Hello,

We hire out camera multicopters to small film crews and survey teams, and sell the same frames as kits to people who fit their own electronics. We need a folding six-rotor frame, bare, without motors or wiring. Hire craft get knocked about, so our workshop must be able to change any broken piece with ordinary hand tools and metric screws.

The motors sit on a 680 mm circle and turn 12 inch propellers. They are 42 mm across and 30 mm tall, with M3 holes on circles of 16 to 25 mm. The battery is 135 x 45 x 40 mm. With it and 1.5 kg of payload the craft takes off at 4 kg; the frame may weigh 1,100 g of that. Battery and payload together come to 22 N. The camera and its gimbal hang 230 mm below the battery.

One person should have the frame unfolded and ready for its propellers in a minute, without tools. Folded, with motors on but propellers, mast, battery and camera off, it must fit a space of 500 x 340 x 400 mm. Motor leads must not snag or get pinched.

Full thrust is 13 N a rotor. We want three times that held at any motor, 24 N pressed down on any motor, and a level landing at 3 g. It should stand loaded on a 15° slope. It works outdoors in dry weather, from -10 to 40 °C, in dust and grass. Speed controllers are strapped to the frame with little insulation.

We expect to take 500 a year and can pay about 240 euros each. We assume you have the usual model-aircraft supplier's set-up: machining, sheet cutting and printing in house, with moulders, casters, platers, spring makers and stockists outside.

Regards,
Hire fleet purchasing

## Design

**What the craft does to its frame**

Six motors on a 680 mm circle stand 340 mm apart. A 12 inch propeller is 305 mm, which leaves 35 mm between the tips, less what any lean of the motors takes. The rated lift is 3 x 13 = 39 N at a motor. A level landing at 3 g puts 4 x 9.81 x 3 / 2 = 59 N on each of two skids, and battery and payload press with 3 x 22 = 66 N. These loads, the case and the price shape nearly everything.

**Where six arms can go**

Arms that fold upward would stand about 250 mm above their hinges, on top of the landing gear, and miss the 400 mm height. Arms that swing flat round the hub are no better: the hinges lie 113.5 mm from the centre and each arm is 252 mm long, so swung square to the hub their tips stand √(113.5² + 252²) = 276 mm out, or 553 mm across. A little further in, they run into the next hinge. So the arms fold down like an umbrella, into the height the camera already needs. The pivots are 329.5 mm above the floor, and a hanging arm stops 77 mm short of it.

Four arms hang plumb, each sleeve in a shallow round seat in the edge of the bottom plate. The two side arms share their direction with the legs and come to rest on them after 80.7°. With motors on, the folded frame is 439 x 297 x 350 mm. The legs can therefore stay fixed, which saves two more hinges. They splay 24°, and the skids stand 381 mm apart.

**A hub that takes arm moments in its plates**

At the middle of a hinge's screws, 87.5 mm from the centre, 39 N makes about 9.8 N·m. A single plate would take that in bending. Two plates 27 mm apart take it as push and pull in their own planes, 9.8 / 0.029 = 340 N each. Shared by four M2.5 screws, that presses on the 1.5 mm top plate with 85 / (2.5 x 1.5) = 23 MPa. The bottom plate is 2 mm, since it also carries the tray and legs. Six side panels stand in slots and are nipped between the plates, without screws.

**Carbon or something cheaper**

Carbon is the obvious choice for plates and tubes, but a frame needs two hub plates, a tray, six side panels, twelve motor plates and eight tubes, and 240 euros must also pay for six hinges. I try phenolic laminate. An arm tube 16 mm across with a 1.5 mm wall has a section modulus of 227 mm³. At the sleeve's mouth it sees 39 N x 200 mm / 227 mm³ = 34 MPa, where such tube breaks near 100. Aluminium tube of the same section would add about 190 g over arms and legs, and take the frame past 1,100 g.

Laminate also doesn't conduct, which suits controllers strapped on with little insulation. The price is stiffness: at 13 N and a modulus of 7 GPa the tube bends 13 x 200³ / (3 x 7,000 x 1,815) = 2.7 mm. I accept that.

**Holding an arm up without tools**

A thumbscrew at each hinge would be simple, but six of them eat the minute, and one forgotten drops a motor. I want a lock that snaps by itself, and I don't want flight loads to pass through it.

So the two directions are split. The arm tube sits in an aluminium sleeve with a forked tail on a 5 mm pivot. Its 19.5 mm collar is wider than the 13 mm fork of the bracket. Under lift the collar bears on two pads that begin 6.5 mm above the pivot. The moment is 39 N x 229 mm = 8.9 N·m, and the contact is centred about 7.9 mm up, which gives 1.1 kN on pads and pivot. Latch and spring carry none of it.

Downward, a 4.85 mm brass pin across the bracket lies on a ledge of the tail. 24 N at the motor is 5.5 N·m, or 560 N on the pin. The arms rise 5°, and the ledge runs along the tube, so it meets the level pin at 5°. It holds without slipping while friction is above tan 2.5° = 0.044, which greased brass on anodised aluminium exceeds.

A spring pushes the pin outward with about 5 N. Pulling two knobs 6 mm toward the hub, at 9 N, frees the arm once its weight is lifted off. When the arm is raised, the slanted underside of the tail pushes the pin back until it snaps over. A lock nut and polyurethane washer on the guide rod end the stroke just before the pin touches the ledge, so the spring can't wedge it. They also catch 0.11 J when somebody lets the knobs go at full stroke.

**Making the hinge and the small parts**

All six hinges are alike: 3,000 brackets a year. Die casting would need slides for either the fork or the slots, and the pivot would still have to be reamed. I mill the bracket from 6061 flat bar. The sleeve is turned and then milled. Pivot, latch pin and guide rod are brass, which runs well in anodised aluminium.

The motor mount is two 1.5 mm plates on four clamp halves, with screws at 42 x 21 mm, so a 42 mm motor just fits between their heads. It has 0.13 mm to spare, less than the play of the screws, and must be centred as it is screwed down. At 12,000 halves a year a mould pays, and one without slides is cheap. The leg tees work the same way: two like halves in glass-filled nylon. Pegs in both mouldings enter holes in the tubes and keep the mounts level and the skids in place.

**Battery, camera, legs and leads**

The tray hangs on 45 mm posts, which leaves 5 mm over the battery for its strap; the posts are 63 mm apart in the clear. Below the tray's screws there are 266 mm for the camera. Each leg stands in a milled socket whose flange shares the side hinge's screws, so the leg's moment reaches both plates through the bracket.

The skids are 6061-T6 aluminium tube, 10 mm across with a 1 mm wall. A landing on one end of a skid gives 59 x 91 / 58 = 93 MPa. Laminate would be close to breaking there, and a broken skid can tip the craft over with its propellers turning. The aluminium yields near 240 MPa and adds about 17 g. The leg above sees 59 x √(124² + 97²) / 227 = 41 MPa in such a landing, so it can stay laminate.

The motor leads run through the tube, under the pivot, and through an 8 mm bevelled hole in the bracket's rear wall. They lie inside the fold, so they slacken as the arm drops.

**Putting it together**

Each arm is built on the bench, latch first, then sleeve and pivot, stop nut, tube and mount. The tray posts go on the bottom plate before the arms, because the guide rods reach over their screws. Then come arms and sockets, tray, panels, top plate and, last, the legs, which would block the driver under the side hinges. A broken arm tube comes out with one lug screw, one spring pin and four mount screws, once its leads are drawn.

**Check against the brief**

- Motor circle 680 mm, motor holes, 12 inch propellers: met. The slots take M3 circles of 16 to 25 mm. The motors lean 5° inward, which leaves 340 - 30 x sin 5° - 305 = 32 mm between the tips.
- Frame mass 1,100 g: not settled until a frame is weighed; the estimate is 992 g, which leaves 108 g.
- Folded space: met, 439 x 297 x 350 mm with motors, in 500 x 340 x 400 mm.
- Battery: met, 45 mm high and 63 mm wide for its 40 x 45 mm. Camera: met, 266 mm for its 230 mm.
- 15° slope: met. The foam reaches 106 mm from the middle; even with all mass at the top face, 347 mm up, it tips at 17°.
- 39 N up: to be tested. The pivot is the weak place, 570 N x 4.3 mm / 10.4 mm³ = 240 MPa beside its thread, against a yield near 300.
- 24 N down: to be tested; the latch pin sees about 150 MPa.
- 3 g landing: to be tested. The leg sees 59 x 124 / 227 = 32 MPa and the tray about 47.
- One minute, no tools: no tools needed; the time is to be tested.
- Leads: routed clear of the hinge; to be tested over repeated folding.
- Dust, grass and temperature: to be tested. The latch is open and greased, so it will want cleaning.
- Workshop repair: to be tested. Keys, spanners, drivers, a pin punch and a vice do it. A knurled pivot would cut into its bracket, which may not grip a second post. So the post is plain and slips into the old bracket, a slot in its head lets a driver hold it while its screw is turned, and thread lock keeps that screw from working loose as the arm folds.
- 240 euros: not costed; every piece has to be priced at 500 frames a year before release. Laminate, six like hinges, simple moulds and stock screws serve it.

Two more points stay open. The soft arms may need care in tuning the autopilot, and their natural frequency with a motor on must first be worked out and compared with the propellers' speeds; if they meet, the tube has to be stiffer. Folded arms are held only by their weight, and the side mounts rub on the legs, so a 1 m hook-and-loop strap should come in the box with each frame and go round all six arms before the frame is put in its case. The strap isn't in the model or its parts list yet and must be added.

design.py (build123d, millimetres) builds the pieces and their assembly, and ends with product, the parts list, where each made piece names the folder of its shop programs. Its other words: bodies: what moves as one, the first standing still; joins: how the copies of a body hold; joints: a tree, each at 0 in the pose drawn; after: joints that move first; holds_by: the pair that keeps a setting, or hand, or load; stops: copies that meet at the end of a range; springs: their two ends; order: each copy with the way it comes from, and how far; show: about six seconds of the product at work; carries: the load of its use; yearly: how many are made in a year; spec: the ratings, loads, sizes and flows of such a product; tools: tool points with their payload. Part 1 of 2:

FILE: design.py
import math

from build123d import *


def sin(degrees):
    return math.sin(math.radians(degrees))


def cos(degrees):
    return math.cos(math.radians(degrees))


def tan(degrees):
    return math.tan(math.radians(degrees))


# Frame
ARMS = 6
SECTOR = 360 / ARMS
DIAGONAL = 680
ARM_RISE = 5
HUB_TOP = 347
TUBE_D, TUBE_WALL = 16, 1.5
SEAT_PLAY = 0.05  # of a slit seat before its screw is drawn
SEAT_BORE = TUBE_D + SEAT_PLAY
CLEAR_M25, CLEAR_M3 = 2.7, 3.2  # ISO 273 fine
CLAMP_GAP = 0.2  # between two nylon halves on their tube; the screws close it, so it limits their strain
PEG_PLAY = 0.1  # of a moulded peg in its tube
PITCH = {2.5: 0.45, 3: 0.5, 4: 0.7}
EDGE_BREAK, THREAD_BREAK = 0.3, 0.45
ROUTER_R = 0.8  # inside corners of the plates
DRAFT, PIN_DRAFT = 1, 0.6

# Hub plates
TOP_T, HUB_GAP, BOTTOM_T = 1.5, 27, 2
HUB_FLAT = 98.5
TOP_TIP, TOP_CORNER_R = 108, 6
BOTTOM_TIP, BOTTOM_CORNER_R = 108, 3
RECESS_FLAT, RECESS_MOUTH, RECESS_FLOOR = 91, 62, 48
HINGE_SCREW_R, HINGE_SCREW_PITCH = 87.5, (20, 18)
HINGE_WINDOW = (14, 8)
VANE_RADII, VANE_ANGLE = (21, 34), 45
ARROW_Y, ARROW_SHAFT, ARROW_HEAD = (59.5, 75, 84), 7.5, 26
TRIANGLE = ((20.5, -45), (34, -60), (8.5, -65.5))
CABLE_SLOT, CABLE_SLOT_AT = (18, 7.5), (55, 22)
MAST_X, MAST_HOLE_D, MAST_SLOT_RADII, MAST_SLOT_ANGLE = 55, 4, (8.5, 14), 55
STRAP_SLOT, STRAP_AT, STRAP_PITCH, STRAP_ANGLE, STRAP_COUNT = (22, 2), (48, 42.5), 10, 113, 3
HUB_FLOOR = HUB_TOP - TOP_T - HUB_GAP
HUB_UNDER = HUB_FLOOR - BOTTOM_T

# Side panels
PANEL_FLAT, PANEL_W, PANEL_T = 84.5, 43, 1.5
PANEL_HOLE_D, PANEL_VANE_RADII = 4.5, (5, 10)
TAB_W, TAB_PITCH = 4, 36
TAB_SLOT = (5.4, PANEL_T + 0.05)  # snug, so that a panel stands upright; its round ends clear the corners of the tab
TAB_LEAD_IN = 0.7  # under the top plate
PANEL_H = HUB_GAP + 0.06  # the plates nip the panels

# Battery tray
TRAY_W, TRAY_L, TRAY_T, TRAY_CORNER_R = 80, 118, 2, 4
TRAY_WAIST, TRAY_WAIST_L, TRAY_EAR_Y = 73, 62, 39
TRAY_HOLE_D, TRAY_STRAP, TRAY_STRAP_X = 9, (29, 4), 24.5
TRAY_SLOT, TRAY_SLOTS_AT = (12, 3.5), ((0, -13), (0, 13), (6, 13))
POST_PITCH, POST_L, POST_D = (70, 106), 45, 4.8
POST_AF, POST_HEX_L = 5.5, 4
POST_THREAD_L = 6
TRAY_TOP = HUB_UNDER - POST_L

# Hinge bracket, about its pivot: x outward, z up
PIVOT_R, PIVOT_DROP = 113.5, 17.5
PIVOT_D = 5
BRACKET_W, CHEEK_T = 23, 5
BRACKET_REAR, REAR_WALL, FORK_R = -39, 3, 3.2
NOSE_R, NOSE_TOP, NOSE_BACK, NECK_TOP = 5, 13.5, -4.5, 13.2
NOSE_PLAY, PAD_Z, FORK_LEAD_IN = 0.3, 6.5, 0.4  # the collar clears the nose but for a pad, high above the pivot
FOOT_FRONT, CHEEK_R, CHEEK_BEVEL = -12, 2, 0.4
NECK_R = 2.3  # backs the strip over the latch pin
NOTCH_X, NOTCH_DEPTH = (-32.5, -19.5), 2.5
LATCH_X, LATCH_Z, LATCH_D = -10.5, 7.5, 5
LATCH_TRAVEL, LATCH_OVERRUN = 12, 4
WINDOW_X, WINDOW_STEP_X, WINDOW_H, WINDOW_FLOOR = (-29, -11.5), -20, 5, -6
SIGHT_D, SIGHT_Z = 2, 7.2
ROD_HOLE_D, WIRE_HOLE_D, WIRE_HOLE_Z, WIRE_BEVEL = 4.2, 8, -3.5, 0.5
FOOT_THREAD_L = 5.5
PIVOT_Z = HUB_TOP - PIVOT_DROP
BRACKET_TOP, BRACKET_BOTTOM = PIVOT_DROP - TOP_T, HUB_FLOOR - PIVOT_Z
FORK_W = BRACKET_W - 2 * CHEEK_T
FEET = [(HINGE_SCREW_R - PIVOT_R + i * HINGE_SCREW_PITCH[0] / 2, j * HINGE_SCREW_PITCH[1] / 2) for i in (-1, 1) for j in (-1, 1)]

# Pivot and latch
RUNNING_PLAY, SLIDING_PLAY = 0.04, 0.15  # in a reamed bore, in a milled slot
PIVOT_HEAD_D, PIVOT_HEAD_H = 6, 1
PIVOT_L, PIVOT_THREAD_L = BRACKET_W, 7  # its screw seats on its end and leaves the fork open
PIVOT_SLOT = (1, 0.7)  # a driver holds the post here while its screw is turned
WASHER_D, WASHER_BORE, WASHER_T, WASHER_SUNK = 7, 5.1, 0.8, 0.65
WASHER_SEAT_D = WASHER_D - 0.08  # press fit
KNOB_D, KNOB_L, KNOB_WAIST_D, KNOB_RIMS = 10, 9, 8.6, (2, 3)
KNOB_CUP_D, KNOB_CUP_DEPTH = 6.5, 4.5
KNOB_PILOT_D, KNOB_PILOT, KNOB_GAP = 4.9, 1.5, 0.2
PIN_D = LATCH_D - SLIDING_PLAY
SLOT_Z = LATCH_Z - SLIDING_PLAY / 2  # the arm's weight keeps the pin against the roof of its slots
PIN_L = BRACKET_W + 2 * (KNOB_GAP + KNOB_PILOT)
PIN_FLAT, PIN_FLAT_L, PIN_THREAD_L = 1.8, 7, 6  # spring seat, from the pin's axis
ROD_D, ROD_L, ROD_THREAD_L, ROD_SLOT = 4, 39, 10, (1, 1.2)  # M4 at the rear, for the stop nut
BUFFER_D, BUFFER_T = 8, 4  # under the stop nut: it catches the latch when the knobs are let go
STUD_D, STUD_L, STUD_RELIEF = 3, 4.2, (2.3, 1.2)
SPRING_D, SPRING_WIRE, SPRING_COILS, SPRING_FREE = 6, 0.6, 11, 30  # 5 N locked, 9 N at release
SPRING_SEAT = BRACKET_REAR + REAR_WALL
SPRING_L = LATCH_X - PIN_FLAT - SPRING_SEAT
LATCH_RELEASE = 6

# Tube sleeve, about the tube's axis: x outward from the pivot
AXIS_OVER_PIVOT = 3
SLEEVE_D, SLEEVE_END = 18.5, 28.5
COLLAR_D, COLLAR_END, COLLAR_SLOPE_L = 19.5, 9, 1
COLLAR_X = NOSE_R + NOSE_PLAY
TUBE_SEAT = 8
WIRE_WINDOW_Z, WIRE_WINDOW_R = (-6.3, 3.5), 2.1  # the motor leads pass under the pivot
WIRE_LIP_X, LIP_SINK_L, LIP_SINK_R = 7, 7, 1.9
ARM_PIN_X, ARM_PIN_D = 16.5, 2
ARM_PIN_L, ARM_PIN_WALL = 18, 0.4  # ISO 8752
LUG_R, LUG_W, LUG_Z, LUG_ROOT_R = 2.8, 8, -11.3, 1.5
SLIT_W, SLIT_SAW_D, SLIT_SAW_AT = 1.2, 25, (17.5, -19.5)
TAIL_W, TAIL_GAP = FORK_W - 0.4, 7.4
TAIL_TIP_X, TAIL_TIP_R, TAIL_BOSS_R, TAIL_LEAD_IN = -12.7, 1, 4.5, 0.6
TAIL_RAMP_X, TAIL_RAMP_ANGLE, TAIL_RAMP_R = -4, 55, 3
LUG_X = SLEEVE_END - LUG_R
# The ledge lies along the tube, so it rises 5 degrees to the level latch pin. The stop nut on its buffer, not the ledge, ends the pin's stroke:
# it is set one flat short of where the pin touches, which takes up 0.15 mm of error or wear either way and never wedges.
LEDGE_PLAY = 0.01
LEDGE_Z = LATCH_Z * cos(ARM_RISE) - LATCH_X * sin(ARM_RISE) - AXIS_OVER_PIVOT - PIN_D / 2 - LEDGE_PLAY

# Arm and motor mount
ARM_TUBE_L = 244
MOUNT_T, MOUNT_GAP = 1.5, 22
MOUNT_SCREW_PITCH = (42, 21)  # the heads stand clear of a 3508 motor, 42 across
MOUNT_END_W, MOUNT_MID_W, MOUNT_BOW, MOUNT_CORNER_R = 26, 30, 4, 2
MOTOR_HOLE_D, MOTOR_SLOT_RADII = 9, (8, 12.5)  # M3 motor bases on circles of 16, 19 and 25
MOUNT_SLOT, MOUNT_SLOT_X = (9, 3.5), 15.5
TIE_SLOT_W, TIE_SLOT_L, TIE_SLOT_BOW = 2, 11, 0.6
CLAMP_W, CLAMP_T, CLAMP_CORNER_R = 26.5, 5, 2
CLAMP_PEG = (2.5, 1.3)  # across, high: it places the mount on the tube and keeps it level
MOUNT_L = MOUNT_SCREW_PITCH[0] + CLAMP_T
TIE_SLOT_X = -(MOUNT_L + TIE_SLOT_W) / 2  # beyond the inner clamp
MOUNT_TOP = MOUNT_GAP / 2 + MOUNT_T
MOTOR_X = (DIAGONAL / 2 - PIVOT_R + (AXIS_OVER_PIVOT + MOUNT_TOP) * sin(ARM_RISE)) / cos(ARM_RISE)
PEG_HOLES = [MOTOR_X - TUBE_SEAT + i * MOUNT_SCREW_PITCH[0] / 2 for i in (-1, 1)]

# Landing gear
LEG_X, LEG_SPLAY = 53.5, 24
FLANGE_W, FLANGE_X, FLANGE_CORNER_R = 25, (-9, 48), (10, 4)  # inboard, outboard
FLANGE_T, FLANGE_ROOT_T, FLANGE_STEP_X, FLANGE_BORE_D = 4, 6, 37, 5
SOCKET_D, SOCKET_FLATS, SOCKET_L, SOCKET_SEAT, SOCKET_BASE = 21, 20, 32, 6, 15
SOCKET_CORE_D, SOCKET_FILLET, SOCKET_LEAD_IN, SOCKET_SAW_AT = 12, 1, 0.5, (-16, -28.5)
CROSS_BOLT_AT = 25
FLANGE_HOLES = [(PIVOT_R + x - LEG_X, y) for x, y in FEET]  # the flange shares the screws of the side hinge
FLANGE_ROOT_X = (SOCKET_BASE - FLANGE_ROOT_T * cos(LEG_SPLAY)) / sin(LEG_SPLAY)
TEE_D, TEE_H, TEE_NECK = 20, 29, 12
TEE_BARREL_D, TEE_BARREL_L = 14, 30
TEE_EAR_AT, TEE_EAR_D, TEE_EAR_H, TEE_EAR_R = (12.7, 24.5), 7.6, 4.5, 1
TEE_BOLT_Y, TEE_POCKET_AF, TEE_POCKET_Z = 8, 5.2, 6.5
TEE_LEDGE, TEE_RIB, TEE_BLEND_R = 1, 5.6, 1.5
LEG_PEG, LEG_PEG_Y, SKID_PEG = (4, 1.4), 19, (2.5, 0.9)  # across, high
SKID_D, SKID_L = 10, 234
SKID_WALL = 1
FOAM_D, FOAM_L, FOAM_FROM, FOAM_SEGMENTS, FOAM_GROOVE, FOAM_END_R = 18, 87, 21, 6, (3, 1.2), 2
FOAM_BORE = SKID_D - 1  # stretched over the skid
CAP_D, CAP_DEPTH, CAP_DOME = 12, 9, 4
CAP_BORE = SKID_D - 0.5  # stretched over the skid
SKID_Z = FOAM_D / 2
LEG_REACH = (HUB_UNDER - SKID_Z) / cos(LEG_SPLAY)
LEG_TUBE_L = LEG_REACH - SOCKET_SEAT - TEE_NECK

# Fold angles: four arms hang plumb against the bottom plate, the two side arms come to lie on the legs.
FOLD = 90 + ARM_RISE
SIDE_FOLD = 80.7

# Screws and nuts: thread -> head diameter, head height, key; nut across flats, hexagon height, whole height
CAP_HEADS = {2.5: (4.5, 2.5, 2), 3: (5.5, 3, 2.5)}  # ISO 4762
BUTTON_HEADS = {2.5: (4.7, 1.4, 1.5)}  # ISO 7380
PAN_HEADS = {3: (5.6, 2.4, 3)}  # ISO 7045
LOCK_NUTS = {2.5: (5, 2.3, 3.5), 3: (5.5, 2.4, 4), 4: (7, 3.2, 5)}  # DIN 985 type in M2.5, else ISO 10511

ON_BASE = (Align.CENTER, Align.CENTER, Align.MIN)
HANGING = (Align.CENTER, Align.CENTER, Align.MAX)


def grid(pitch):
    return [(i * pitch[0] / 2, j * pitch[1] / 2) for i in (-1, 1) for j in (-1, 1)]


def polar(radius, degrees):
    return radius * cos(degrees), radius * sin(degrees)


def tapped_hole(d, depth):
    """A blind thread that hangs from z = 0, with the tap drill's hole two pitches deeper."""
    with BuildPart(mode=Mode.PRIVATE) as hole:
        Cylinder(d / 2, depth, align=HANGING)
        Cylinder((d - PITCH[d]) / 2, depth + 2 * PITCH[d], align=HANGING)
    return hole.part


def sunk_slot(length, width, depth):
    """What a 90 degree countersink leaves along a line in x; its mouth lies in z = 0, and it narrows upward."""
    with BuildPart(mode=Mode.PRIVATE) as slot:
        with BuildSketch():
            SlotOverall(length, width)
        extrude(amount=depth, taper=45)
    return slot.part


def peg(size, seat_r):
    """A drafted peg that hangs into a round seat about the origin from its crown."""
    d, high = size
    with BuildPart(mode=Mode.PRIVATE) as part:
        with Locations((0, 0, seat_r - high)):
            Cone(d / 2 - high * tan(DRAFT), d / 2 + 0.5 * tan(DRAFT), high + 0.5, align=ON_BASE)
        chamfer(part.edges().sort_by(Axis.Z)[0], EDGE_BREAK)
    return part.part


def rounded_polygon(corners, radius):
    with BuildSketch(mode=Mode.PRIVATE) as sketch:
        with BuildLine():
            Polyline(*corners, close=True)
        make_face()
        fillet(sketch.vertices(), radius)
    face = sketch.face()
    return face if face.normal_at().Z > 0 else -face


def vane(radii, start):
    """One of the four ring sectors that make a pinwheel of windows."""
    with BuildSketch(mode=Mode.PRIVATE) as sketch:
        with BuildLine():
            outer = CenterArc((0, 0), radii[1], start, VANE_ANGLE)
            inner = CenterArc((0, 0), radii[0], start, VANE_ANGLE)
            Line(inner @ 0, outer @ 0)
            Line(inner @ 1, outer @ 1)
        make_face()
        fillet(sketch.vertices(), ROUTER_R)
    face = sketch.face()
    return face if face.normal_at().Z > 0 else -face


def hub_corners(tip, recessed):
    """The hexagon with its corners cut off square to the arms; the sides listed step inward."""
    half = (HUB_FLAT - tip * cos(SECTOR / 2)) / sin(SECTOR / 2)
    recess = ((HUB_FLAT, -RECESS_MOUTH / 2), (RECESS_FLAT, -RECESS_FLOOR / 2), (RECESS_FLAT, RECESS_FLOOR / 2), (HUB_FLAT, RECESS_MOUTH / 2))
    corners = []
    for k in range(ARMS):
        corners += [Vector(tip, y).rotate(Axis.Z, k * SECTOR) for y in (-half, half)]
        if k in recessed:
            corners += [Vector(p).rotate(Axis.Z, (k + 0.5) * SECTOR) for p in recess]
    return corners


def hub_openings():
    """What both hub plates have: hinge holes, tab slots and strap slots."""
    with BuildSketch(mode=Mode.PRIVATE) as sketch:
        with PolarLocations(HINGE_SCREW_R, ARMS), Locations(*grid(HINGE_SCREW_PITCH)):
            Circle(CLEAR_M25 / 2)
        with PolarLocations(PANEL_FLAT, ARMS, SECTOR / 2), GridLocations(0, TAB_PITCH, 1, 2):
            SlotOverall(*TAB_SLOT, rotation=90)
        for i, j in grid((2, 2)):
            with Locations(*[(i * (STRAP_AT[0] + k * STRAP_PITCH), j * STRAP_AT[1]) for k in range(STRAP_COUNT)]):
                SlotOverall(*STRAP_SLOT, rotation=i * j * STRAP_ANGLE)
    return sketch.sketch


def make_top_plate():
    front = 1
    tail, neck, point = ARROW_Y
    arrow = [(ARROW_SHAFT / 2, tail), (ARROW_SHAFT / 2, neck), (ARROW_HEAD / 2, neck)]
    with BuildPart() as plate:
        with BuildSketch():
            add(rounded_polygon(hub_corners(TOP_TIP, set(range(ARMS)) - {front}), TOP_CORNER_R))
            add(hub_openings(), mode=Mode.SUBTRACT)
            with PolarLocations(HINGE_SCREW_R, ARMS):
                RectangleRounded(*HINGE_WINDOW, ROUTER_R, mode=Mode.SUBTRACT)
            with PolarLocations(0, 4):
                add(vane(VANE_RADII, VANE_ANGLE), mode=Mode.SUBTRACT)
            add(rounded_polygon([*arrow, (0, point), *[(-x, y) for x, y in arrow[::-1]]], ROUTER_R), mode=Mode.SUBTRACT)
            for side in (-1, 1):
                add(rounded_polygon([(side * x, y) for x, y in TRIANGLE], ROUTER_R), mode=Mode.SUBTRACT)
                with Locations((side * CABLE_SLOT_AT[0], CABLE_SLOT_AT[1])):
                    RectangleRounded(*CABLE_SLOT, ROUTER_R, mode=Mode.SUBTRACT)
                # Foot of the receiver's mast, M3
                with Locations((side * MAST_X, 0)):
                    Circle(MAST_HOLE_D / 2, mode=Mode.SUBTRACT)
                    with PolarLocations(sum(MAST_SLOT_RADII) / 2, 4, side * MAST_SLOT_ANGLE):
                        SlotCenterToCenter(MAST_SLOT_RADII[1] - MAST_SLOT_RADII[0], CLEAR_M3, mode=Mode.SUBTRACT)
        extrude(amount=TOP_T)
        with PolarLocations(PANEL_FLAT, ARMS, SECTOR / 2), GridLocations(0, TAB_PITCH, 1, 2), Locations(Rot(0, 0, 90)):
            add(sunk_slot(*(size + 2 * TAB_LEAD_IN for size in TAB_SLOT), TAB_LEAD_IN), mode=Mode.SUBTRACT)
    return plate.part


def make_bottom_plate():
    with BuildPart() as plate:
        with BuildSketch():
            add(rounded_polygon(hub_corners(BOTTOM_TIP, ()), BOTTOM_CORNER_R))
            add(hub_openings(), mode=Mode.SUBTRACT)
            with PolarLocations(0, 4):
                add(vane(VANE_RADII, 0), mode=Mode.SUBTRACT)
            with Locations(*grid(POST_PITCH)):
                Circle(CLEAR_M3 / 2, mode=Mode.SUBTRACT)
            # Seats that stop the sleeves of the folded arms
            with PolarLocations(PIVOT_R + AXIS_OVER_PIVOT, ARMS):
                Circle(SLEEVE_D / 2, mode=Mode.SUBTRACT)
        extrude(amount=BOTTOM_T)
    return plate.part


def make_side_panel():
    with BuildPart() as panel:
        with BuildSketch() as outline:
            Rectangle(PANEL_W, PANEL_H)
            with Locations((0, (TOP_T - BOTTOM_T) / 2)), GridLocations(TAB_PITCH, 0, 2, 1):
                Rectangle(TAB_W, BOTTOM_T + HUB_GAP + TOP_T)
            # The cutter's reliefs let the shoulders beside the tabs seat
            with Locations(*grid((TAB_PITCH - TAB_W - 2 * ROUTER_R, PANEL_H))):
                Circle(ROUTER_R, mode=Mode.SUBTRACT)
            with Locations(*grid((TAB_PITCH + 2 * TAB_W, PANEL_H))):
                SlotOverall(TAB_W, 2 * ROUTER_R, mode=Mode.SUBTRACT)
            Circle(PANEL_HOLE_D / 2, mode=Mode.SUBTRACT)
            with PolarLocations(0, 4):
                add(vane(PANEL_VANE_RADII, VANE_ANGLE), mode=Mode.SUBTRACT)
        extrude(outline.sketch, PANEL_T)
    return panel.part


def make_battery_tray():
    quarter = [(TRAY_WAIST / 2, TRAY_WAIST_L / 2), (TRAY_W / 2, TRAY_EAR_Y), (TRAY_W / 2, TRAY_L / 2)]
    half = [*quarter, *[(-x, y) for x, y in quarter[::-1]]]
    with BuildPart() as tray:
        with BuildSketch():
            add(rounded_polygon([*half, *[(-x, -y) for x, y in half]], TRAY_CORNER_R))
            with Locations(*grid(POST_PITCH)):
                Circle(CLEAR_M3 / 2, mode=Mode.SUBTRACT)
            Circle(TRAY_HOLE_D / 2, mode=Mode.SUBTRACT)
            with GridLocations(2 * TRAY_STRAP_X, 0, 2, 1):
                SlotOverall(*TRAY_STRAP, rotation=90, mode=Mode.SUBTRACT)
            with Locations(*TRAY_SLOTS_AT):
                SlotOverall(*TRAY_SLOT, rotation=90, mode=Mode.SUBTRACT)
        extrude(amount=TRAY_T)
    return tray.part


def post_outline():
    """Radius and height of the lower half of the turned post; the hexagon's corners are chamfered."""
    corner = POST_AF / 2 / cos(30)
    return [(POST_AF / 2 - 0.1, 0), (corner + 0.1, 0.6), (corner + 0.1, POST_HEX_L), (POST_D / 2, POST_HEX_L + 1.6)]


def make_tray_post():
    lower = post_outline()
    with BuildPart() as post:
        with BuildSketch():
            RegularPolygon(POST_AF / 2, 6, major_radius=False)
        extrude(amount=POST_L)
        with BuildSketch(Plane.XZ):
            Polygon((0, 0), *lower, *[(r, POST_L - z) for r, z in lower[::-1]], (0, POST_L), align=None)
        revolve(axis=Axis.Z, mode=Mode.INTERSECT)
        with Locations(Pos(0, 0, POST_L), Rot(180, 0, 0)):
            add(tapped_hole(3, POST_THREAD_L), mode=Mode.SUBTRACT)
    return post.part


def cheek_outline():
    """The bracket from the side. The sleeve's collar swings clear of the nose, and stops on the pad at its top."""
    pad = Vector(COLLAR_X, PAD_Z).rotate(Axis.Z, ARM_RISE)
    heel_angle = math.degrees(math.atan2(pad.Y, pad.X) - math.acos(NOSE_R / pad.length))
    heel = polar(NOSE_R, heel_angle)
    brow = pad.X - (NOSE_TOP - pad.Y) * tan(ARM_RISE)
    rear, front = NOTCH_X
    with BuildSketch(mode=Mode.PRIVATE) as sketch:
        with BuildLine():
            Polyline(heel, pad, (brow, NOSE_TOP), (NOSE_BACK + 1.5, NOSE_TOP), (NOSE_BACK, NECK_TOP), (FOOT_FRONT, NECK_TOP),
                     (FOOT_FRONT, BRACKET_TOP), (BRACKET_REAR, BRACKET_TOP), (BRACKET_REAR, BRACKET_BOTTOM),
                     (FOOT_FRONT, BRACKET_BOTTOM), (FOOT_FRONT, -NOSE_R), (0, -NOSE_R))
            CenterArc((0, 0), NOSE_R, -90, 90 + heel_angle)
        make_face()
        for corner, radius in (((brow, NOSE_TOP), CHEEK_R), ((NOSE_BACK + 1.5, NOSE_TOP), CHEEK_R), ((NOSE_BACK, NECK_TOP), CHEEK_R),
                               ((FOOT_FRONT, NECK_TOP), NECK_R), ((FOOT_FRONT, -NOSE_R), CHEEK_R)):
            fillet(sketch.vertices().sort_by_distance(corner)[0], radius)
        with Locations(((rear + front) / 2, BRACKET_TOP), ((rear + front) / 2, BRACKET_BOTTOM)):
            RectangleRounded(front - rear, 2 * NOTCH_DEPTH, CHEEK_R, mode=Mode.SUBTRACT)
    return sketch.sketch


def cheek_windows():
    """The slot of the latch pin and the stepped lightening window."""
    rear, front = WINDOW_X
    with BuildSketch(mode=Mode.PRIVATE) as sketch:
        with Locations((LATCH_X + (LATCH_OVERRUN - LATCH_TRAVEL) / 2, SLOT_Z)):
            SlotCenterToCenter(LATCH_TRAVEL + LATCH_OVERRUN, LATCH_D)
        add(rounded_polygon([(rear, WINDOW_H / 2), (rear, WINDOW_FLOOR), (WINDOW_STEP_X, WINDOW_FLOOR), (WINDOW_STEP_X, -WINDOW_H / 2),
                             (front, -WINDOW_H / 2), (front, WINDOW_H / 2)], CHEEK_R - 0.3))
    return sketch.sketch


def make_hinge_bracket():
    with BuildPart() as bracket:
        with BuildSketch(Plane.XZ):
            add(cheek_outline())
            add(cheek_windows(), mode=Mode.SUBTRACT)
        extrude(amount=BRACKET_W / 2, both=True)
        sides = bracket.faces().sort_by(Axis.Y)
        chamfer(sides[0].edges() + sides[-1].edges(), CHEEK_BEVEL)
        with BuildSketch(Plane.XZ):
            Circle(PIVOT_D / 2)
            with Locations((0, SIGHT_Z)):
                Circle(SIGHT_D / 2)
        extrude(amount=BRACKET_W, both=True, mode=Mode.SUBTRACT)
        # Lead-in on the side where the pivot post goes in
        chamfer(bracket.edges().filter_by(lambda e: e.is_closed).sort_by_distance((0, BRACKET_W, 0)).filter_by(lambda e: e.radius == PIVOT_D / 2)[0], EDGE_BREAK)
        with BuildSketch():
            with Locations((SPRING_SEAT, 0)):
                RectangleRounded(-2 * BRACKET_REAR, FORK_W, FORK_R, align=(Align.MIN, Align.CENTER))
            # Lead-in for the tail and its washers
            x, y = NOSE_R - FORK_LEAD_IN, FORK_W / 2
            Polygon((x, y), (x, -y), (x + 1, -y - 1), (x + 1, y + 1), align=None)
        extrude(amount=HUB_GAP, both=True, mode=Mode.SUBTRACT)
        with BuildSketch(Plane.YZ.offset(BRACKET_REAR)):
            with Locations((0, LATCH_Z)):
                Circle(ROD_HOLE_D / 2)
            with Locations((0, WIRE_HOLE_Z)):
                Circle(WIRE_HOLE_D / 2)
        extrude(amount=REAR_WALL + FORK_R, mode=Mode.SUBTRACT)
        chamfer(bracket.edges().sort_by_distance((BRACKET_REAR, 0, LATCH_Z))[0], EDGE_BREAK)
        # Both rims of the leads' hole are bevelled
        with Locations(Pos(BRACKET_REAR + WIRE_BEVEL, 0, WIRE_HOLE_Z) * Rot(0, -90, 0), Pos(SPRING_SEAT - WIRE_BEVEL, 0, WIRE_HOLE_Z) * Rot(0, 90, 0)):
            Cone(WIRE_HOLE_D / 2, WIRE_HOLE_D / 2 + WIRE_BEVEL + 0.8, WIRE_BEVEL + 0.8, align=ON_BASE, mode=Mode.SUBTRACT)
        # M2.5 in the feet; the upper front ones run out into the latch slots
        with Locations(*[(x, y, BRACKET_TOP) for x, y in FEET[:2]], *[Pos(x, y, BRACKET_BOTTOM) * Rot(180, 0, 0) for x, y in FEET]):
            add(tapped_hole(2.5, FOOT_THREAD_L), mode=Mode.SUBTRACT)
        with Locations(*[(x, y, BRACKET_TOP) for x, y in FEET[2:]]):
            Cylinder(2.5 / 2, BRACKET_TOP - LATCH_Z, align=HANGING, mode=Mode.SUBTRACT)
    return bracket.part


def tail_outline():
    """The sleeve's tail from the side: the ledge for the latch pin above, the cam that pushes the pin back below."""
    tip, pivot = Vector(TAIL_TIP_X, LEDGE_Z - TAIL_TIP_R), Vector(0, -AXIS_OVER_PIVOT)
    way = pivot - tip
    slope = math.degrees(math.atan2(-way.Y, way.X) + math.asin((TAIL_BOSS_R - TAIL_TIP_R) / way.length))
    cam = tip + Vector(polar(TAIL_TIP_R, 270 - slope))
    reach = COLLAR_D / 2 + 1
    with BuildSketch(mode=Mode.PRIVATE) as sketch:
        with BuildLine():
            CenterArc(tip, TAIL_TIP_R, 90, 180 - slope)
            Polyline(cam, (cam.X + (reach + cam.Y) / tan(slope), -reach), (COLLAR_X, -reach), (COLLAR_X, reach),
                     (TAIL_RAMP_X + (reach - LEDGE_Z) / tan(TAIL_RAMP_ANGLE), reach), (TAIL_RAMP_X, LEDGE_Z), (TAIL_TIP_X, LEDGE_Z))
        make_face()
        fillet(sketch.vertices().sort_by_distance((TAIL_RAMP_X, LEDGE_Z, 0))[0], TAIL_RAMP_R)
    return sketch.sketch


def mouth_outline():
    """The sleeve's mouth with its lug, seen along the tube."""
    with BuildSketch(mode=Mode.PRIVATE) as sketch:
        Circle(SLEEVE_D / 2)
        Rectangle(LUG_W, LUG_R - LUG_Z, align=(Align.CENTER, Align.MAX))
        fillet([v for v in sketch.vertices() if abs(abs(v.X) - LUG_W / 2) < 1e-6 and v.Y > LUG_Z], LUG_ROOT_R)
    return sketch.sketch


def wire_window():
    """Between the prongs, seen along the tube."""
    low, high = WIRE_WINDOW_Z
    with BuildSketch(mode=Mode.PRIVATE) as sketch, Locations((0, (low + high) / 2)):
        RectangleRounded(TAIL_GAP, high - low, WIRE_WINDOW_R)
    return sketch.sketch


def make_tube_sleeve():
    with BuildPart() as sleeve:
        # Forked tail
        with BuildSketch(Plane.XZ):
            add(tail_outline())
        extrude(amount=TAIL_W / 2, both=True)
        Box(2 * SLEEVE_END, TAIL_GAP, 2 * COLLAR_D, mode=Mode.SUBTRACT)
        Cylinder(COLLAR_D / 2, 2 * SLEEVE_END, rotation=(0, 90, 0), mode=Mode.INTERSECT)
        for side in (-1, 1):
            split(bisect_by=Plane((TAIL_TIP_X - TAIL_TIP_R + TAIL_LEAD_IN, side * TAIL_W / 2, 0), z_dir=(1, -side, 0)))
        # Collar and barrel
        with BuildSketch():
            Polygon((COLLAR_X, 0), (LUG_X - LUG_R, 0), (LUG_X - LUG_R, SLEEVE_D / 2), (COLLAR_END + COLLAR_SLOPE_L, SLEEVE_D / 2),
                    (COLLAR_END, COLLAR_D / 2), (COLLAR_X, COLLAR_D / 2), align=None)
        revolve(axis=Axis.X)
        # Mouth and clamp lug
        with BuildSketch(Plane.YZ.offset(LUG_X)):
            add(mouth_outline())
        extrude(amount=LUG_R, both=True)
        with BuildSketch(Plane.XZ), Locations((LUG_X, LUG_Z)):
            Rectangle(3 * LUG_R, 2 * LUG_R, align=(Align.CENTER, Align.MAX))
            Circle(LUG_R, mode=Mode.SUBTRACT)
        extrude(amount=LUG_W, both=True, mode=Mode.SUBTRACT)
        # Tube seat with its lead-in
        with BuildSketch():
            Polygon((TUBE_SEAT, 0), (SLEEVE_END, 0), (SLEEVE_END, SEAT_BORE / 2 + EDGE_BREAK), (SLEEVE_END - EDGE_BREAK, SEAT_BORE / 2),
                    (TUBE_SEAT, SEAT_BORE / 2), align=None)
        revolve(axis=Axis.X, mode=Mode.SUBTRACT)
        # Way for the motor leads: a window in the collar, opened downward as far as a bevelled lip that covers the tube's edge
        with BuildSketch(Plane.YZ.offset(COLLAR_X)):
            add(wire_window())
        extrude(amount=TUBE_SEAT - COLLAR_X, mode=Mode.SUBTRACT)
        with Locations((WIRE_LIP_X, 0, 0)):
            Box(WIRE_LIP_X, TAIL_GAP, COLLAR_D, align=(Align.MAX, Align.CENTER, Align.MAX), mode=Mode.SUBTRACT)
        with Locations(Plane.YZ.offset(WIRE_LIP_X) * Pos(0, WIRE_WINDOW_Z[0] + LIP_SINK_R - WIRE_BEVEL)):
            add(sunk_slot(LIP_SINK_L, 2 * LIP_SINK_R, TUBE_SEAT - WIRE_LIP_X), mode=Mode.SUBTRACT)
        # Pivot, hole of the tube's pin and the M2.5 thread of the lug
        with BuildSketch(Plane.XZ):
            for at, d in (((0, -AXIS_OVER_PIVOT), PIVOT_D), ((ARM_PIN_X, 0), ARM_PIN_D), ((LUG_X, LUG_Z), 2.5)):
                with Locations(at):
                    Circle(d / 2)
        extrude(amount=COLLAR_D, both=True, mode=Mode.SUBTRACT)
        with BuildSketch(Plane.XZ), Locations((LUG_X, LUG_Z)):
            Circle(CLEAR_M25 / 2)
        extrude(amount=LUG_W, mode=Mode.SUBTRACT)
        # Seats of the thrust washers
        with BuildSketch(Plane.XZ.offset(TAIL_W / 2), Plane.XZ.offset(-TAIL_W / 2)), Locations((0, -AXIS_OVER_PIVOT)):
            Circle(WASHER_SEAT_D / 2)
        extrude(amount=WASHER_SUNK, both=True, mode=Mode.SUBTRACT)
        # Sawn slit
        with BuildSketch(Plane.XZ):
            SlotCenterPoint((SLEEVE_END, SLIT_SAW_AT[1]), SLIT_SAW_AT, SLIT_SAW_D)
        extrude(amount=SLIT_W / 2, both=True, mode=Mode.SUBTRACT)
    return sleeve.part


def make_pivot_post():
    with BuildPart() as post:
        Cylinder(PIVOT_HEAD_D / 2, PIVOT_HEAD_H, align=ON_BASE)
        Cylinder((PIVOT_D - RUNNING_PLAY) / 2, PIVOT_L, align=HANGING)
        rims = post.edges().filter_by(GeomType.CIRCLE).group_by(Axis.Z)
        chamfer(rims[0] + rims[-1], EDGE_BREAK)
        with Locations((0, 0, PIVOT_HEAD_H)):
            Box(2 * PIVOT_HEAD_D, *PIVOT_SLOT, align=HANGING, mode=Mode.SUBTRACT)
        with Locations(Pos(0, 0, -PIVOT_L) * Rot(180, 0, 0)):
            add(tapped_hole(3, PIVOT_THREAD_L), mode=Mode.SUBTRACT)
    return post.part


def make_latch_pin():
    with BuildPart() as pin:
        Cylinder(PIN_D / 2, PIN_L)
        chamfer(pin.edges().filter_by(GeomType.CIRCLE), EDGE_BREAK)
        with Locations(Pos(0, 0, PIN_L / 2), Pos(0, 0, -PIN_L / 2) * Rot(180, 0, 0)):
            add(tapped_hole(2.5, PIN_THREAD_L), mode=Mode.SUBTRACT)
        with Locations((-PIN_FLAT, 0, 0)):
            Box(LATCH_D, LATCH_D, PIN_FLAT_L, align=(Align.MAX, Align.CENTER, Align.CENTER), mode=Mode.SUBTRACT)
        Cylinder(STUD_D / 2, 2 * LATCH_D, rotation=(0, 90, 0), mode=Mode.SUBTRACT)
    return pin.part


def knob_outline():
    """Radius and height of the knob's outside, from the cheek outward."""
    r, waist, (foot, rim) = KNOB_D / 2, KNOB_WAIST_D / 2, KNOB_RIMS
    slope = (r - waist) / tan(30)
    return [(r - EDGE_BREAK, 0), (r, EDGE_BREAK), (r, foot), (waist, foot + slope), (waist, KNOB_L - rim - slope), (r, KNOB_L - rim),
            (r, KNOB_L - EDGE_BREAK), (r - EDGE_BREAK, KNOB_L)]


def make_knob():
    with BuildPart() as knob:
        with BuildSketch(Plane.XZ):
            Polygon((0, 0), *knob_outline(), (0, KNOB_L), align=None)
        revolve(axis=Axis.Z)
        Cylinder(KNOB_PILOT_D / 2, KNOB_PILOT, align=ON_BASE, mode=Mode.SUBTRACT)
        with Locations((0, 0, KNOB_L)):
            CounterBoreHole(CLEAR_M25 / 2, KNOB_CUP_D / 2, KNOB_CUP_DEPTH)
        chamfer([e for e in knob.edges().filter_by(GeomType.CIRCLE) if e.radius < KNOB_WAIST_D / 2 and min(e.arc_center.Z, KNOB_L - e.arc_center.Z) < 1e-6], EDGE_BREAK)
    return knob.part


def make_guide_rod():
    """Screwed into the latch pin up to its shoulder; it keeps the spring straight and carries the stop nut"""
    with BuildPart() as rod:
        Cylinder(ROD_D / 2, ROD_L, align=ON_BASE)
        Cylinder(STUD_D / 2, STUD_L, align=HANGING)
        rims = rod.edges().filter_by(GeomType.CIRCLE).group_by(Axis.Z)
        chamfer(rims[0] + rims[-1], THREAD_BREAK)
        with BuildSketch():
            Circle(ROD_D / 2)
            Circle(STUD_RELIEF[0] / 2, mode=Mode.SUBTRACT)
        extrude(amount=-STUD_RELIEF[1], mode=Mode.SUBTRACT)
        with Locations((0, 0, ROD_L)):
            Box(2 * ROD_D, *ROD_SLOT, align=HANGING, mode=Mode.SUBTRACT)
    return rod.part


def tube(outer, wall, length):
    with BuildPart() as part:
        with BuildSketch():
            Circle(outer / 2)
            Circle(outer / 2 - wall, mode=Mode.SUBTRACT)
        extrude(amount=length)
    return part.part


def make_latch_spring():
    return tube(SPRING_D, SPRING_WIRE, SPRING_L)


def make_thrust_washer():
    return tube(WASHER_D, (WASHER_D - WASHER_BORE) / 2, WASHER_T)


def make_stop_buffer():
    return tube(BUFFER_D, (BUFFER_D - ROD_D) / 2, BUFFER_T)


def make_arm_pin():
    return tube(ARM_PIN_D, ARM_PIN_WALL, ARM_PIN_L)


# Cross holes of the tubes: place along the tube, axis, diameter
ARM_HOLES = [(ARM_PIN_X - TUBE_SEAT, Axis.Y, ARM_PIN_D), *[(z, Axis.X, CLAMP_PEG[0] + PEG_PLAY) for z in PEG_HOLES]]
LEG_HOLES = [(LEG_PEG_Y - TEE_NECK, Axis.X, LEG_PEG[0] + PEG_PLAY), (LEG_TUBE_L + SOCKET_SEAT - CROSS_BOLT_AT, Axis.Y, CLEAR_M3)]
SKID_HOLES = [(SKID_L / 2, Axis.X, SKID_PEG[0] + PEG_PLAY)]


def drilled_tube(outer, wall, length, holes):
    with BuildPart() as part:
        add(tube(outer, wall, length))
        for z, axis, d in holes:
            with Locations(Plane((0, 0, z), z_dir=axis.direction)):
                Cylinder(d / 2, 2 * outer, mode=Mode.SUBTRACT)
    return part.part


def make_arm_tube():
    return drilled_tube(TUBE_D, TUBE_WALL, ARM_TUBE_L, ARM_HOLES)


def make_skid_tube():
    return drilled_tube(SKID_D, SKID_WALL, SKID_L, SKID_HOLES)


def make_leg_tube():
    return drilled_tube(TUBE_D, TUBE_WALL, LEG_TUBE_L, LEG_HOLES)


def make_motor_plate():
    x, y = MOUNT_L / 2, MOUNT_END_W / 2
    with BuildPart() as plate:
        with BuildSketch() as outline:
            with BuildLine():
                Line((x, -y), (x, y))
                ThreePointArc((x, y), (0, MOUNT_MID_W / 2), (-x, y))
                ThreePointArc((-x, y), (-x - MOUNT_BOW, 0), (-x, -y))
                ThreePointArc((-x, -y), (0, -MOUNT_MID_W / 2), (x, -y))
            make_face()
            fillet(outline.vertices(), MOUNT_CORNER_R)
            Circle(MOTOR_HOLE_D / 2, mode=Mode.SUBTRACT)
            with PolarLocations(sum(MOTOR_SLOT_RADII) / 2, 4, 45):
                SlotCenterToCenter(MOTOR_SLOT_RADII[1] - MOTOR_SLOT_RADII[0], CLEAR_M3, mode=Mode.SUBTRACT)
            with Locations(*grid(MOUNT_SCREW_PITCH)):
                Circle(CLEAR_M25 / 2, mode=Mode.SUBTRACT)
            with Locations((MOUNT_SLOT_X, 0)):
                SlotOverall(*MOUNT_SLOT, rotation=90, mode=Mode.SUBTRACT)
            tie = Edge.make_three_point_arc((TIE_SLOT_X, -TIE_SLOT_L / 2), (TIE_SLOT_X - TIE_SLOT_BOW, 0), (TIE_SLOT_X, TIE_SLOT_L / 2))
            SlotArc(tie, TIE_SLOT_W, mode=Mode.SUBTRACT)
        extrude(amount=MOUNT_T, dir=(0, 0, 1))
    return plate.part


def make_clamp_half():
    with BuildPart() as clamp:
        with BuildSketch():
            RectangleRounded(CLAMP_T, CLAMP_W, CLAMP_CORNER_R)
        extrude(amount=(MOUNT_GAP - CLAMP_GAP) / 2, taper=DRAFT)
        with Locations((0, 0, MOUNT_GAP / 2)):
            Cylinder(TUBE_D / 2, 2 * CLAMP_T, rotation=(0, 90, 0), mode=Mode.SUBTRACT)
        with GridLocations(0, MOUNT_SCREW_PITCH[1], 1, 2):
            Cone(CLEAR_M25 / 2, CLEAR_M25 / 2 + MOUNT_GAP / 2 * tan(PIN_DRAFT), MOUNT_GAP / 2, align=ON_BASE, mode=Mode.SUBTRACT)
        with Locations(Pos(0, 0, MOUNT_GAP / 2) * Rot(180, 0, 0)):
            add(peg(CLAMP_PEG, TUBE_D / 2))
    return clamp.part


LEG_AXIS = Plane(origin=(0, 0, 0), x_dir=(cos(LEG_SPLAY), 0, sin(LEG_SPLAY)), z_dir=(-sin(LEG_SPLAY), 0, cos(LEG_SPLAY)))


def flange_outline():
    """The leg socket from above."""
    rear, front = FLANGE_X
    with BuildSketch(mode=Mode.PRIVATE) as sketch:
        with Locations(((rear + front) / 2, 0)):
            Rectangle(front - rear, FLANGE_W)
        for end, radius in zip((0, -1), FLANGE_CORNER_R):
            fillet(sketch.vertices().group_by(Axis.X)[end], radius)
    return sketch.sketch


def barrel_outline():
    """Seen along the leg, with flats for the cross bolt's head and nut."""
    with BuildSketch(mode=Mode.PRIVATE) as sketch:
        Circle(SOCKET_D / 2)
        Rectangle(2 * SOCKET_D, SOCKET_FLATS, mode=Mode.INTERSECT)
    return sketch.sketch


def make_leg_socket():
    """Its flange reaches under the side hinge, whose bracket hands the leg's moment to both hub plates"""
    rear, front = FLANGE_X
    with BuildPart() as socket:
        # Stepped flange, which thickens to a base square to the leg
        with BuildSketch(Plane.XZ) as side:
            Polygon((rear, 0), (rear, -FLANGE_ROOT_T - (FLANGE_ROOT_X - rear) * tan(LEG_SPLAY)), (FLANGE_ROOT_X, -FLANGE_ROOT_T),
                    (FLANGE_STEP_X, -FLANGE_ROOT_T), (FLANGE_STEP_X, -FLANGE_T), (front, -FLANGE_T), (front, 0), align=None)
            fillet(side.vertices().sort_by_distance((FLANGE_STEP_X, -FLANGE_T, 0))[0], SOCKET_FILLET)
        extrude(amount=FLANGE_W, both=True)
        extrude(flange_outline(), -SOCKET_L, mode=Mode.INTERSECT)
        # Barrel
        base = LEG_AXIS.offset(-SOCKET_BASE)
        with BuildSketch(base):
            add(barrel_outline())
        extrude(amount=SOCKET_BASE - SOCKET_L)
        root = socket.faces().filter_by(base).sort_by_distance(base.origin)[0].inner_wires()[0]
        fillet(root.edges(), SOCKET_FILLET)
        # Seat with its lead-in
        with BuildSketch(Plane(LEG_AXIS.origin, LEG_AXIS.x_dir, (0, -1, 0))):
            r, core = SEAT_BORE / 2, SOCKET_CORE_D / 2
            Polygon((0, SOCKET_SEAT), (core, SOCKET_SEAT), (core, -SOCKET_SEAT), (r, -SOCKET_SEAT), (r, SOCKET_LEAD_IN - SOCKET_L),
                    (r + SOCKET_LEAD_IN, -SOCKET_L), (0, -SOCKET_L), align=None)
        revolve(axis=Axis(LEG_AXIS.origin, LEG_AXIS.z_dir), mode=Mode.SUBTRACT)
        # Slit on the inboard side, where the leg does not pry; the cross bolt draws it shut
        with BuildSketch(Plane(LEG_AXIS.origin, LEG_AXIS.x_dir, (0, -1, 0))):
            SlotCenterPoint((SOCKET_SAW_AT[0], -SOCKET_L), SOCKET_SAW_AT, SLIT_SAW_D)
        extrude(amount=SLIT_W / 2, both=True, mode=Mode.SUBTRACT)
        with Locations(LEG_AXIS.from_local_coords((0, 0, -CROSS_BOLT_AT))):
            Cylinder(CLEAR_M3 / 2, 2 * SOCKET_D, rotation=(90, 0, 0), mode=Mode.SUBTRACT)
        with Locations(*[(x, y, -FLANGE_T) for x, y in FLANGE_HOLES]):
            Cylinder(CLEAR_M25 / 2, 2 * FLANGE_T, mode=Mode.SUBTRACT)
            Cylinder(FLANGE_BORE_D / 2, FLANGE_ROOT_T, align=HANGING, mode=Mode.SUBTRACT)
    return socket.part


def drafted(x0, x1, y0, y1):
    """A block on z = 0 that narrows upward by the draft."""
    with BuildPart(mode=Mode.PRIVATE) as block:
        with BuildSketch(), Locations(((x0 + x1) / 2, (y0 + y1) / 2)):
            Rectangle(x1 - x0, y1 - y0)
        extrude(amount=TEE_D, taper=DRAFT)
    return block.part


def tee_room():
    """The seats of leg and skid, and the two pockets beside the rib of the middle bolt."""
    with BuildPart(mode=Mode.PRIVATE) as seat:
        Cylinder(TUBE_D / 2, 4 * TEE_H, rotation=(90, 0, 0))
        add(drafted(-TEE_D, TEE_D, TEE_NECK, 2 * TEE_H), mode=Mode.INTERSECT)
    with BuildPart(mode=Mode.PRIVATE) as room:
        with BuildSketch():
            Polygon((0, 0), (SKID_D / 2 - 0.5, 0), (TUBE_D / 2 - TEE_LEDGE, TEE_NECK), (TUBE_D / 2 - TEE_LEDGE, TEE_H), (0, TEE_H), align=None)
        revolve(axis=Axis.Y)
        add(drafted(TEE_RIB / 2, TEE_D, -TEE_D, TEE_H) + drafted(-TEE_D, -TEE_RIB / 2, -TEE_D, TEE_H), mode=Mode.INTERSECT)
        add(seat.part)
        Cylinder(SKID_D / 2, 4 * TEE_BARREL_L, rotation=(0, 90, 0))
    return room.part

TEE_BOLTS = [(-TEE_EAR_AT[0], TEE_EAR_AT[1], TEE_EAR_H), (TEE_EAR_AT[0], TEE_EAR_AT[1], TEE_EAR_H), (0, TEE_BOLT_Y, TEE_POCKET_Z)]


def make_tee_half():
    """Skid along x, leg along y. The ear bolts nip the leg between two halves, the middle bolt the skid; a peg enters each tube."""
    with BuildPart() as tee:
        with BuildSketch():
            Polygon((0, 0), (TEE_BARREL_D / 2 - 0.2, 0), (TEE_D / 2, TEE_NECK), (TEE_D / 2, TEE_H + 2), (0, TEE_H + 2), align=None)
        revolve(axis=Axis.Y)
        Cylinder(TEE_BARREL_D / 2, TEE_BARREL_L + 2, rotation=(0, 90, 0))
        fillet(tee.edges().filter_by(GeomType.BSPLINE), TEE_BLEND_R)
        # Ears, blended into the body
        with BuildSketch(), Locations((0, TEE_EAR_AT[1])):
            SlotCenterToCenter(2 * TEE_EAR_AT[0], TEE_EAR_D)
        extrude(amount=TEE_EAR_H, taper=DRAFT)
        split(bisect_by=Plane.XY.offset(CLAMP_GAP / 2))
        roots = tee.edges().filter_by_position(Axis.Y, TEE_EAR_AT[1] - TEE_EAR_D / 2, TEE_H).filter_by_position(Axis.Z, CLAMP_GAP, TEE_D)
        fillet([e for e in roots if abs(math.hypot(e.center().X, e.center().Z) - TEE_D / 2) < 1e-3], TEE_EAR_R)
        # Drafted ends, seats and pegs
        add(drafted(-TEE_BARREL_L / 2, TEE_BARREL_L / 2, -TEE_D, TEE_H) + drafted(-TEE_D, TEE_D, TEE_NECK, TEE_H), mode=Mode.INTERSECT)
        add(tee_room(), mode=Mode.SUBTRACT)
        add(peg(SKID_PEG, SKID_D / 2))
        with Locations((0, LEG_PEG_Y)):
            add(peg(LEG_PEG, TUBE_D / 2))
        # Pocket for the head or the nut of the middle bolt
        with BuildSketch(Plane.XY.offset(TEE_POCKET_Z)), Locations((0, TEE_BOLT_Y)):
            RegularPolygon(TEE_POCKET_AF / 2, 6, major_radius=False)
        extrude(amount=TEE_D / 2, taper=-DRAFT, mode=Mode.SUBTRACT)
        for x, y, z in TEE_BOLTS:
            with Locations((x, y)):
                Cone(CLEAR_M25 / 2 + z * tan(PIN_DRAFT), CLEAR_M25 / 2, z, align=ON_BASE, mode=Mode.SUBTRACT)
    return tee.part


FOAM_GROOVES = [k * FOAM_L / FOAM_SEGMENTS for k in range(1, FOAM_SEGMENTS)]


def make_foam_sleeve():
    width, depth = FOAM_GROOVE
    with BuildPart() as sleeve:
        add(tube(FOAM_D, (FOAM_D - FOAM_BORE) / 2, FOAM_L))
        fillet(sleeve.edges().filter_by(GeomType.CIRCLE).group_by(SortBy.RADIUS)[-1], FOAM_END_R)
        with BuildSketch(Plane.XZ), Locations(*[(FOAM_D / 2, z) for z in FOAM_GROOVES]):
            Rectangle(2 * depth, width)
        revolve(axis=Axis.Z, mode=Mode.SUBTRACT)
    return sleeve.part


def make_end_cap():
    with BuildPart() as cap:
        with Locations((0, 0, -CAP_DEPTH)):
            Cylinder(CAP_D / 2, CAP_DEPTH + CAP_DOME, align=ON_BASE)
        fillet(cap.edges().sort_by(Axis.Z)[-1], CAP_DOME + 0.5)
        Cylinder(CAP_BORE / 2, CAP_DEPTH, align=HANGING, mode=Mode.SUBTRACT)
    return cap.part


def screw(heads, d, length):
    head_d, head_h, key = heads[d]
    with BuildPart() as part:
        Cylinder(head_d / 2, head_h, align=ON_BASE)
        fillet(part.edges().sort_by(Axis.Z)[-1], 0.25 if heads is CAP_HEADS else min(head_h - 0.2, head_d / 4))
        Cylinder(d / 2, length, align=HANGING)
        chamfer(part.edges().sort_by(Axis.Z)[0], 0.12 * d)
        with BuildSketch(Plane.XY.offset(head_h)):
            if heads is PAN_HEADS:
                with PolarLocations(0, 2, 0, 180):
                    Rectangle(key, key / 4)
            else:
                RegularPolygon(key / 2, 6, major_radius=False)
        extrude(amount=-0.55 * head_h, mode=Mode.SUBTRACT)
    return part.part


def lock_nut(d):
    flats, hexagon, height = LOCK_NUTS[d]
    with BuildPart() as nut:
        with BuildSketch():
            RegularPolygon(flats / 2, 6, major_radius=False)
        extrude(amount=hexagon)
        with Locations((0, 0, hexagon)):
            Cone(0.47 * flats, 0.4 * flats, height - hexagon, align=ON_BASE)
        Cylinder(d / 2, 2 * height, mode=Mode.SUBTRACT)
    return nut.part


# Places
FLIP = Rot(180, 0, 0)
ALONG_X, TO_PLUS_Y, TO_MINUS_Y = Rot(0, 90, 0), Rot(-90, 0, 0), Rot(90, 0, 0)
SIDE_ARMS = (0, 3)
HINGES = [Rot(0, 0, k * SECTOR) * Pos(PIVOT_R, 0, PIVOT_Z) for k in range(ARMS)]
LATCHES = [hinge * Pos(LATCH_X, 0, LATCH_Z) for hinge in HINGES]
KNOBS = [latch * side * Pos(0, 0, BRACKET_W / 2 + KNOB_GAP) for latch in LATCHES for side in (TO_PLUS_Y, TO_MINUS_Y)]
TUBES = [hinge * Rot(0, -ARM_RISE, 0) * Pos(0, 0, AXIS_OVER_PIVOT) for hinge in HINGES]
MOUNTS = [place * Pos(MOTOR_X, 0, 0) for place in TUBES]
SOCKETS = [Rot(0, 0, k * SECTOR) * Pos(LEG_X, 0, HUB_UNDER) for k in SIDE_ARMS]
SKIDS = [place * LEG_AXIS.location * Pos(0, 0, -LEG_REACH) for place in SOCKETS]
CROSS_BOLTS = [place * LEG_AXIS.location * Pos(0, 0, -CROSS_BOLT_AT) for place in SOCKETS]
TEES = [place * Rot(0, 0, 90) * Rot(90, 0, 0) for place in SKIDS]
SKID_ENDS = [place * side for place in SKIDS for side in (TO_PLUS_Y, TO_MINUS_Y)]

if __name__ == "__main__":
    top_plate, bottom_plate, side_panel, battery_tray = make_top_plate(), make_bottom_plate(), make_side_panel(), make_battery_tray()
    tray_post, bracket, sleeve, pivot_post = make_tray_post(), make_hinge_bracket(), make_tube_sleeve(), make_pivot_post()
    latch_pin, knob, guide_rod, spring, washer = make_latch_pin(), make_knob(), make_guide_rod(), make_latch_spring(), make_thrust_washer()
    arm_tube, arm_pin, motor_plate, clamp_half = make_arm_tube(), make_arm_pin(), make_motor_plate(), make_clamp_half()
    leg_socket, leg_tube, tee_half, skid_tube = make_leg_socket(), make_leg_tube(), make_tee_half(), make_skid_tube()
    foam_sleeve, end_cap, stop_buffer = make_foam_sleeve(), make_end_cap(), make_stop_buffer()
    hub_screw, long_screw = screw(CAP_HEADS, 2.5, 6), screw(CAP_HEADS, 2.5, 8)
    post_screw, flange_screw, cross_bolt = screw(CAP_HEADS, 3, 6), screw(CAP_HEADS, 2.5, 10), screw(CAP_HEADS, 3, 25)
    mount_screw, ear_screw, tee_screw = screw(BUTTON_HEADS, 2.5, 30), screw(BUTTON_HEADS, 2.5, 14), screw(BUTTON_HEADS, 2.5, 18)
    pivot_screw, small_nut, leg_nut, stop_nut = screw(PAN_HEADS, 3, 6), lock_nut(2.5), lock_nut(3), lock_nut(4)

    assembly = Compound(children=[
        Pos(0, 0, HUB_UNDER) * bottom_plate,  # Bottom plate-1
        Pos(0, 0, HUB_TOP - TOP_T) * top_plate,  # Top plate-1
        *[Rot(0, 0, k * SECTOR) * Pos(0, PANEL_T / 2 - PANEL_FLAT, HUB_FLOOR + HUB_GAP / 2) * TO_MINUS_Y * side_panel for k in range(ARMS)],  # Side panel
        Pos(0, 0, TRAY_TOP - TRAY_T) * battery_tray,  # Battery tray-1
        *[Pos(x, y, TRAY_TOP) * tray_post for x, y in grid(POST_PITCH)],  # Tray post
        *[Pos(x, y, HUB_FLOOR) * post_screw for x, y in grid(POST_PITCH)],  # Post screw
        *[Pos(x, y, TRAY_TOP - TRAY_T) * FLIP * post_screw for x, y in grid(POST_PITCH)],  # Post screw
        *[place * bracket for place in HINGES],  # Hinge bracket
        *[place * Pos(x, y, BRACKET_BOTTOM - BOTTOM_T) * FLIP * hub_screw for k, place in enumerate(HINGES) if k not in SIDE_ARMS for x, y in FEET],  # Hub screw
        *[place * Pos(x, y, BRACKET_TOP + TOP_T) * hub_screw for place in HINGES for x, y in FEET],  # Hub screw
        *[place * TO_PLUS_Y * Pos(0, 0, BRACKET_W / 2) * pivot_post for place in HINGES],  # Pivot post
        *[place * TO_MINUS_Y * Pos(0, 0, BRACKET_W / 2) * pivot_screw for place in HINGES],  # Pivot screw
        *[place * TO_PLUS_Y * latch_pin for place in LATCHES],  # Latch pin
        *[place * knob for place in KNOBS],  # Knob
        *[place * Pos(0, 0, KNOB_L - KNOB_CUP_DEPTH) * long_screw for place in KNOBS],  # Knob screw
        *[place * Pos(-PIN_FLAT, 0, 0) * Rot(0, -90, 0) * guide_rod for place in LATCHES],  # Guide rod
        *[place * Pos(BRACKET_REAR, 0, LATCH_Z) * Rot(0, -90, 0) * stop_buffer for place in HINGES],  # Stop buffer
        *[place * Pos(BRACKET_REAR - BUFFER_T, 0, LATCH_Z) * Rot(0, -90, 0) * stop_nut for place in HINGES],  # Stop nut
        *[place * Pos(SPRING_SEAT, 0, LATCH_Z) * ALONG_X * spring for place in HINGES],  # Latch spring
        *[place * sleeve for place in TUBES],  # Tube sleeve
        *[place * side * Pos(0, 0, TAIL_W / 2 - WASHER_SUNK) * washer for place in HINGES for side in (TO_PLUS_Y, TO_MINUS_Y)],  # Thrust washer
        *[place * Pos(LUG_X, -LUG_W / 2, LUG_Z) * TO_MINUS_Y * long_screw for place in TUBES],  # Lug screw
        *[place * Pos(TUBE_SEAT, 0, 0) * ALONG_X * arm_tube for place in TUBES],  # Arm tube
        *[place * Pos(ARM_PIN_X, -ARM_PIN_L / 2, 0) * TO_PLUS_Y * arm_pin for place in TUBES],  # Arm pin
        *[place * Pos(0, 0, z) * motor_plate for place in MOUNTS for z in (-MOUNT_TOP, MOUNT_GAP / 2)],  # Motor plate
        *[place * side * Pos(i * MOUNT_SCREW_PITCH[0] / 2, 0, -MOUNT_GAP / 2) * clamp_half for place in MOUNTS for side in (Pos(), FLIP) for i in (-1, 1)],  # Clamp half
        *[place * Pos(x, y, MOUNT_TOP) * mount_screw for place in MOUNTS for x, y in grid(MOUNT_SCREW_PITCH)],  # Mount screw
        *[place * Pos(x, y, -MOUNT_TOP) * FLIP * small_nut for place in MOUNTS for x, y in grid(MOUNT_SCREW_PITCH)],  # Mount nut
        *[place * leg_socket for place in SOCKETS],  # Leg socket
        *[place * Pos(x, y, -FLANGE_T) * FLIP * flange_screw for place in SOCKETS for x, y in FLANGE_HOLES],  # Flange screw
        *[place * TO_MINUS_Y * Pos(0, 0, SOCKET_FLATS / 2) * cross_bolt for place in CROSS_BOLTS],  # Cross bolt
        *[place * TO_PLUS_Y * Pos(0, 0, SOCKET_FLATS / 2) * leg_nut for place in CROSS_BOLTS],  # Leg nut
        *[place * Pos(0, 0, TEE_NECK) * leg_tube for place in SKIDS],  # Leg tube
        *[place * side * tee_half for place in TEES for side in (Pos(), Rot(0, 180, 0))],  # Tee half
        *[place * Pos(bolt) * ear_screw for place in TEES for bolt in TEE_BOLTS[:2]],  # Ear screw
        *[place * Pos(TEE_BOLTS[2]) * tee_screw for place in TEES],  # Tee screw
        *[place * Pos(x, y, -z) * FLIP * small_nut for place in TEES for x, y, z in TEE_BOLTS],  # Tee nut
        *[place * TO_PLUS_Y * Pos(0, 0, -SKID_L / 2) * skid_tube for place in SKIDS],  # Skid tube
        *[place * Pos(0, 0, FOAM_FROM) * foam_sleeve for place in SKID_ENDS],  # Foam sleeve
        *[place * Pos(0, 0, SKID_L / 2) * end_cap for place in SKID_ENDS],  # End cap
    ])


def copies(name, k, each=1):
    """The names of the copies that belong to arm or leg k, counted from 0."""
    return [f"{name}-{k * each + n + 1}" for n in range(each)]


def copy(name, k):
    return f"{name}-{k + 1}"


def point(place, x=0, y=0, z=0):
    return [round(v, 3) for v in (place * Pos(x, y, z)).position]


def way(place, x=0, y=0, z=0):
    return [round(v, 5) for v in (place * Pos(x, y, z)).position - place.position]


def put(names, place, direction, travel):
    return {"put": names if isinstance(names, list) else [names], "from": way(place, *direction), "travel": travel}


X, Y, Z, BACK_X, BACK_Y, DOWN = (1, 0, 0), (0, 1, 0), (0, 0, 1), (-1, 0, 0), (0, -1, 0), (0, 0, -1)


def arm_steps(k):
    """One arm with its hinge and motor mount, built on the bench."""
    hinge, arm = HINGES[k], TUBES[k]
    knobs, screws, washers = copies("Knob", k, 2), copies("Knob screw", k, 2), copies("Thrust washer", k, 2)
    plates, halves = copies("Motor plate", k, 2), copies("Clamp half", k, 4)
    return [
        {"group": f"sleeve {k + 1}", "steps": [{"put": copies("Tube sleeve", k)}, put(washers[0], hinge, Y, 10), put(washers[1], hinge, BACK_Y, 10)]},
        {"group": f"arm {k + 1}", "steps": [
            {"put": copies("Hinge bracket", k)},
            put(copies("Latch pin", k), hinge, Y, 35),
            put(copies("Latch spring", k), hinge, Z, 20),
            put(copies("Guide rod", k), hinge, BACK_X, 40),
            put(knobs[0], hinge, Y, 15), put(screws[0], hinge, Y, 20),
            put(knobs[1], hinge, BACK_Y, 15), put(screws[1], hinge, BACK_Y, 20),
            put(f"@sleeve {k + 1}", arm, X, 30),
            put(copies("Pivot post", k), hinge, Y, 35),
            put(copies("Pivot screw", k), hinge, BACK_Y, 20),
            put(copies("Stop buffer", k), hinge, BACK_X, 15), put(copies("Stop nut", k), hinge, BACK_X, 15),
            put(copies("Arm tube", k), arm, X, 30),
            put(copies("Arm pin", k), arm, BACK_Y, 25),
            put(copies("Lug screw", k), arm, BACK_Y, 20),
            put(halves[2:], arm, Z, 20), put(plates[1], arm, Z, 20),
            put(copies("Mount screw", k, 4), arm, Z, 40),
            put(halves[:2], arm, DOWN, 25), put(plates[0], arm, DOWN, 20),
            put(copies("Mount nut", k, 4), arm, DOWN, 15)]}]
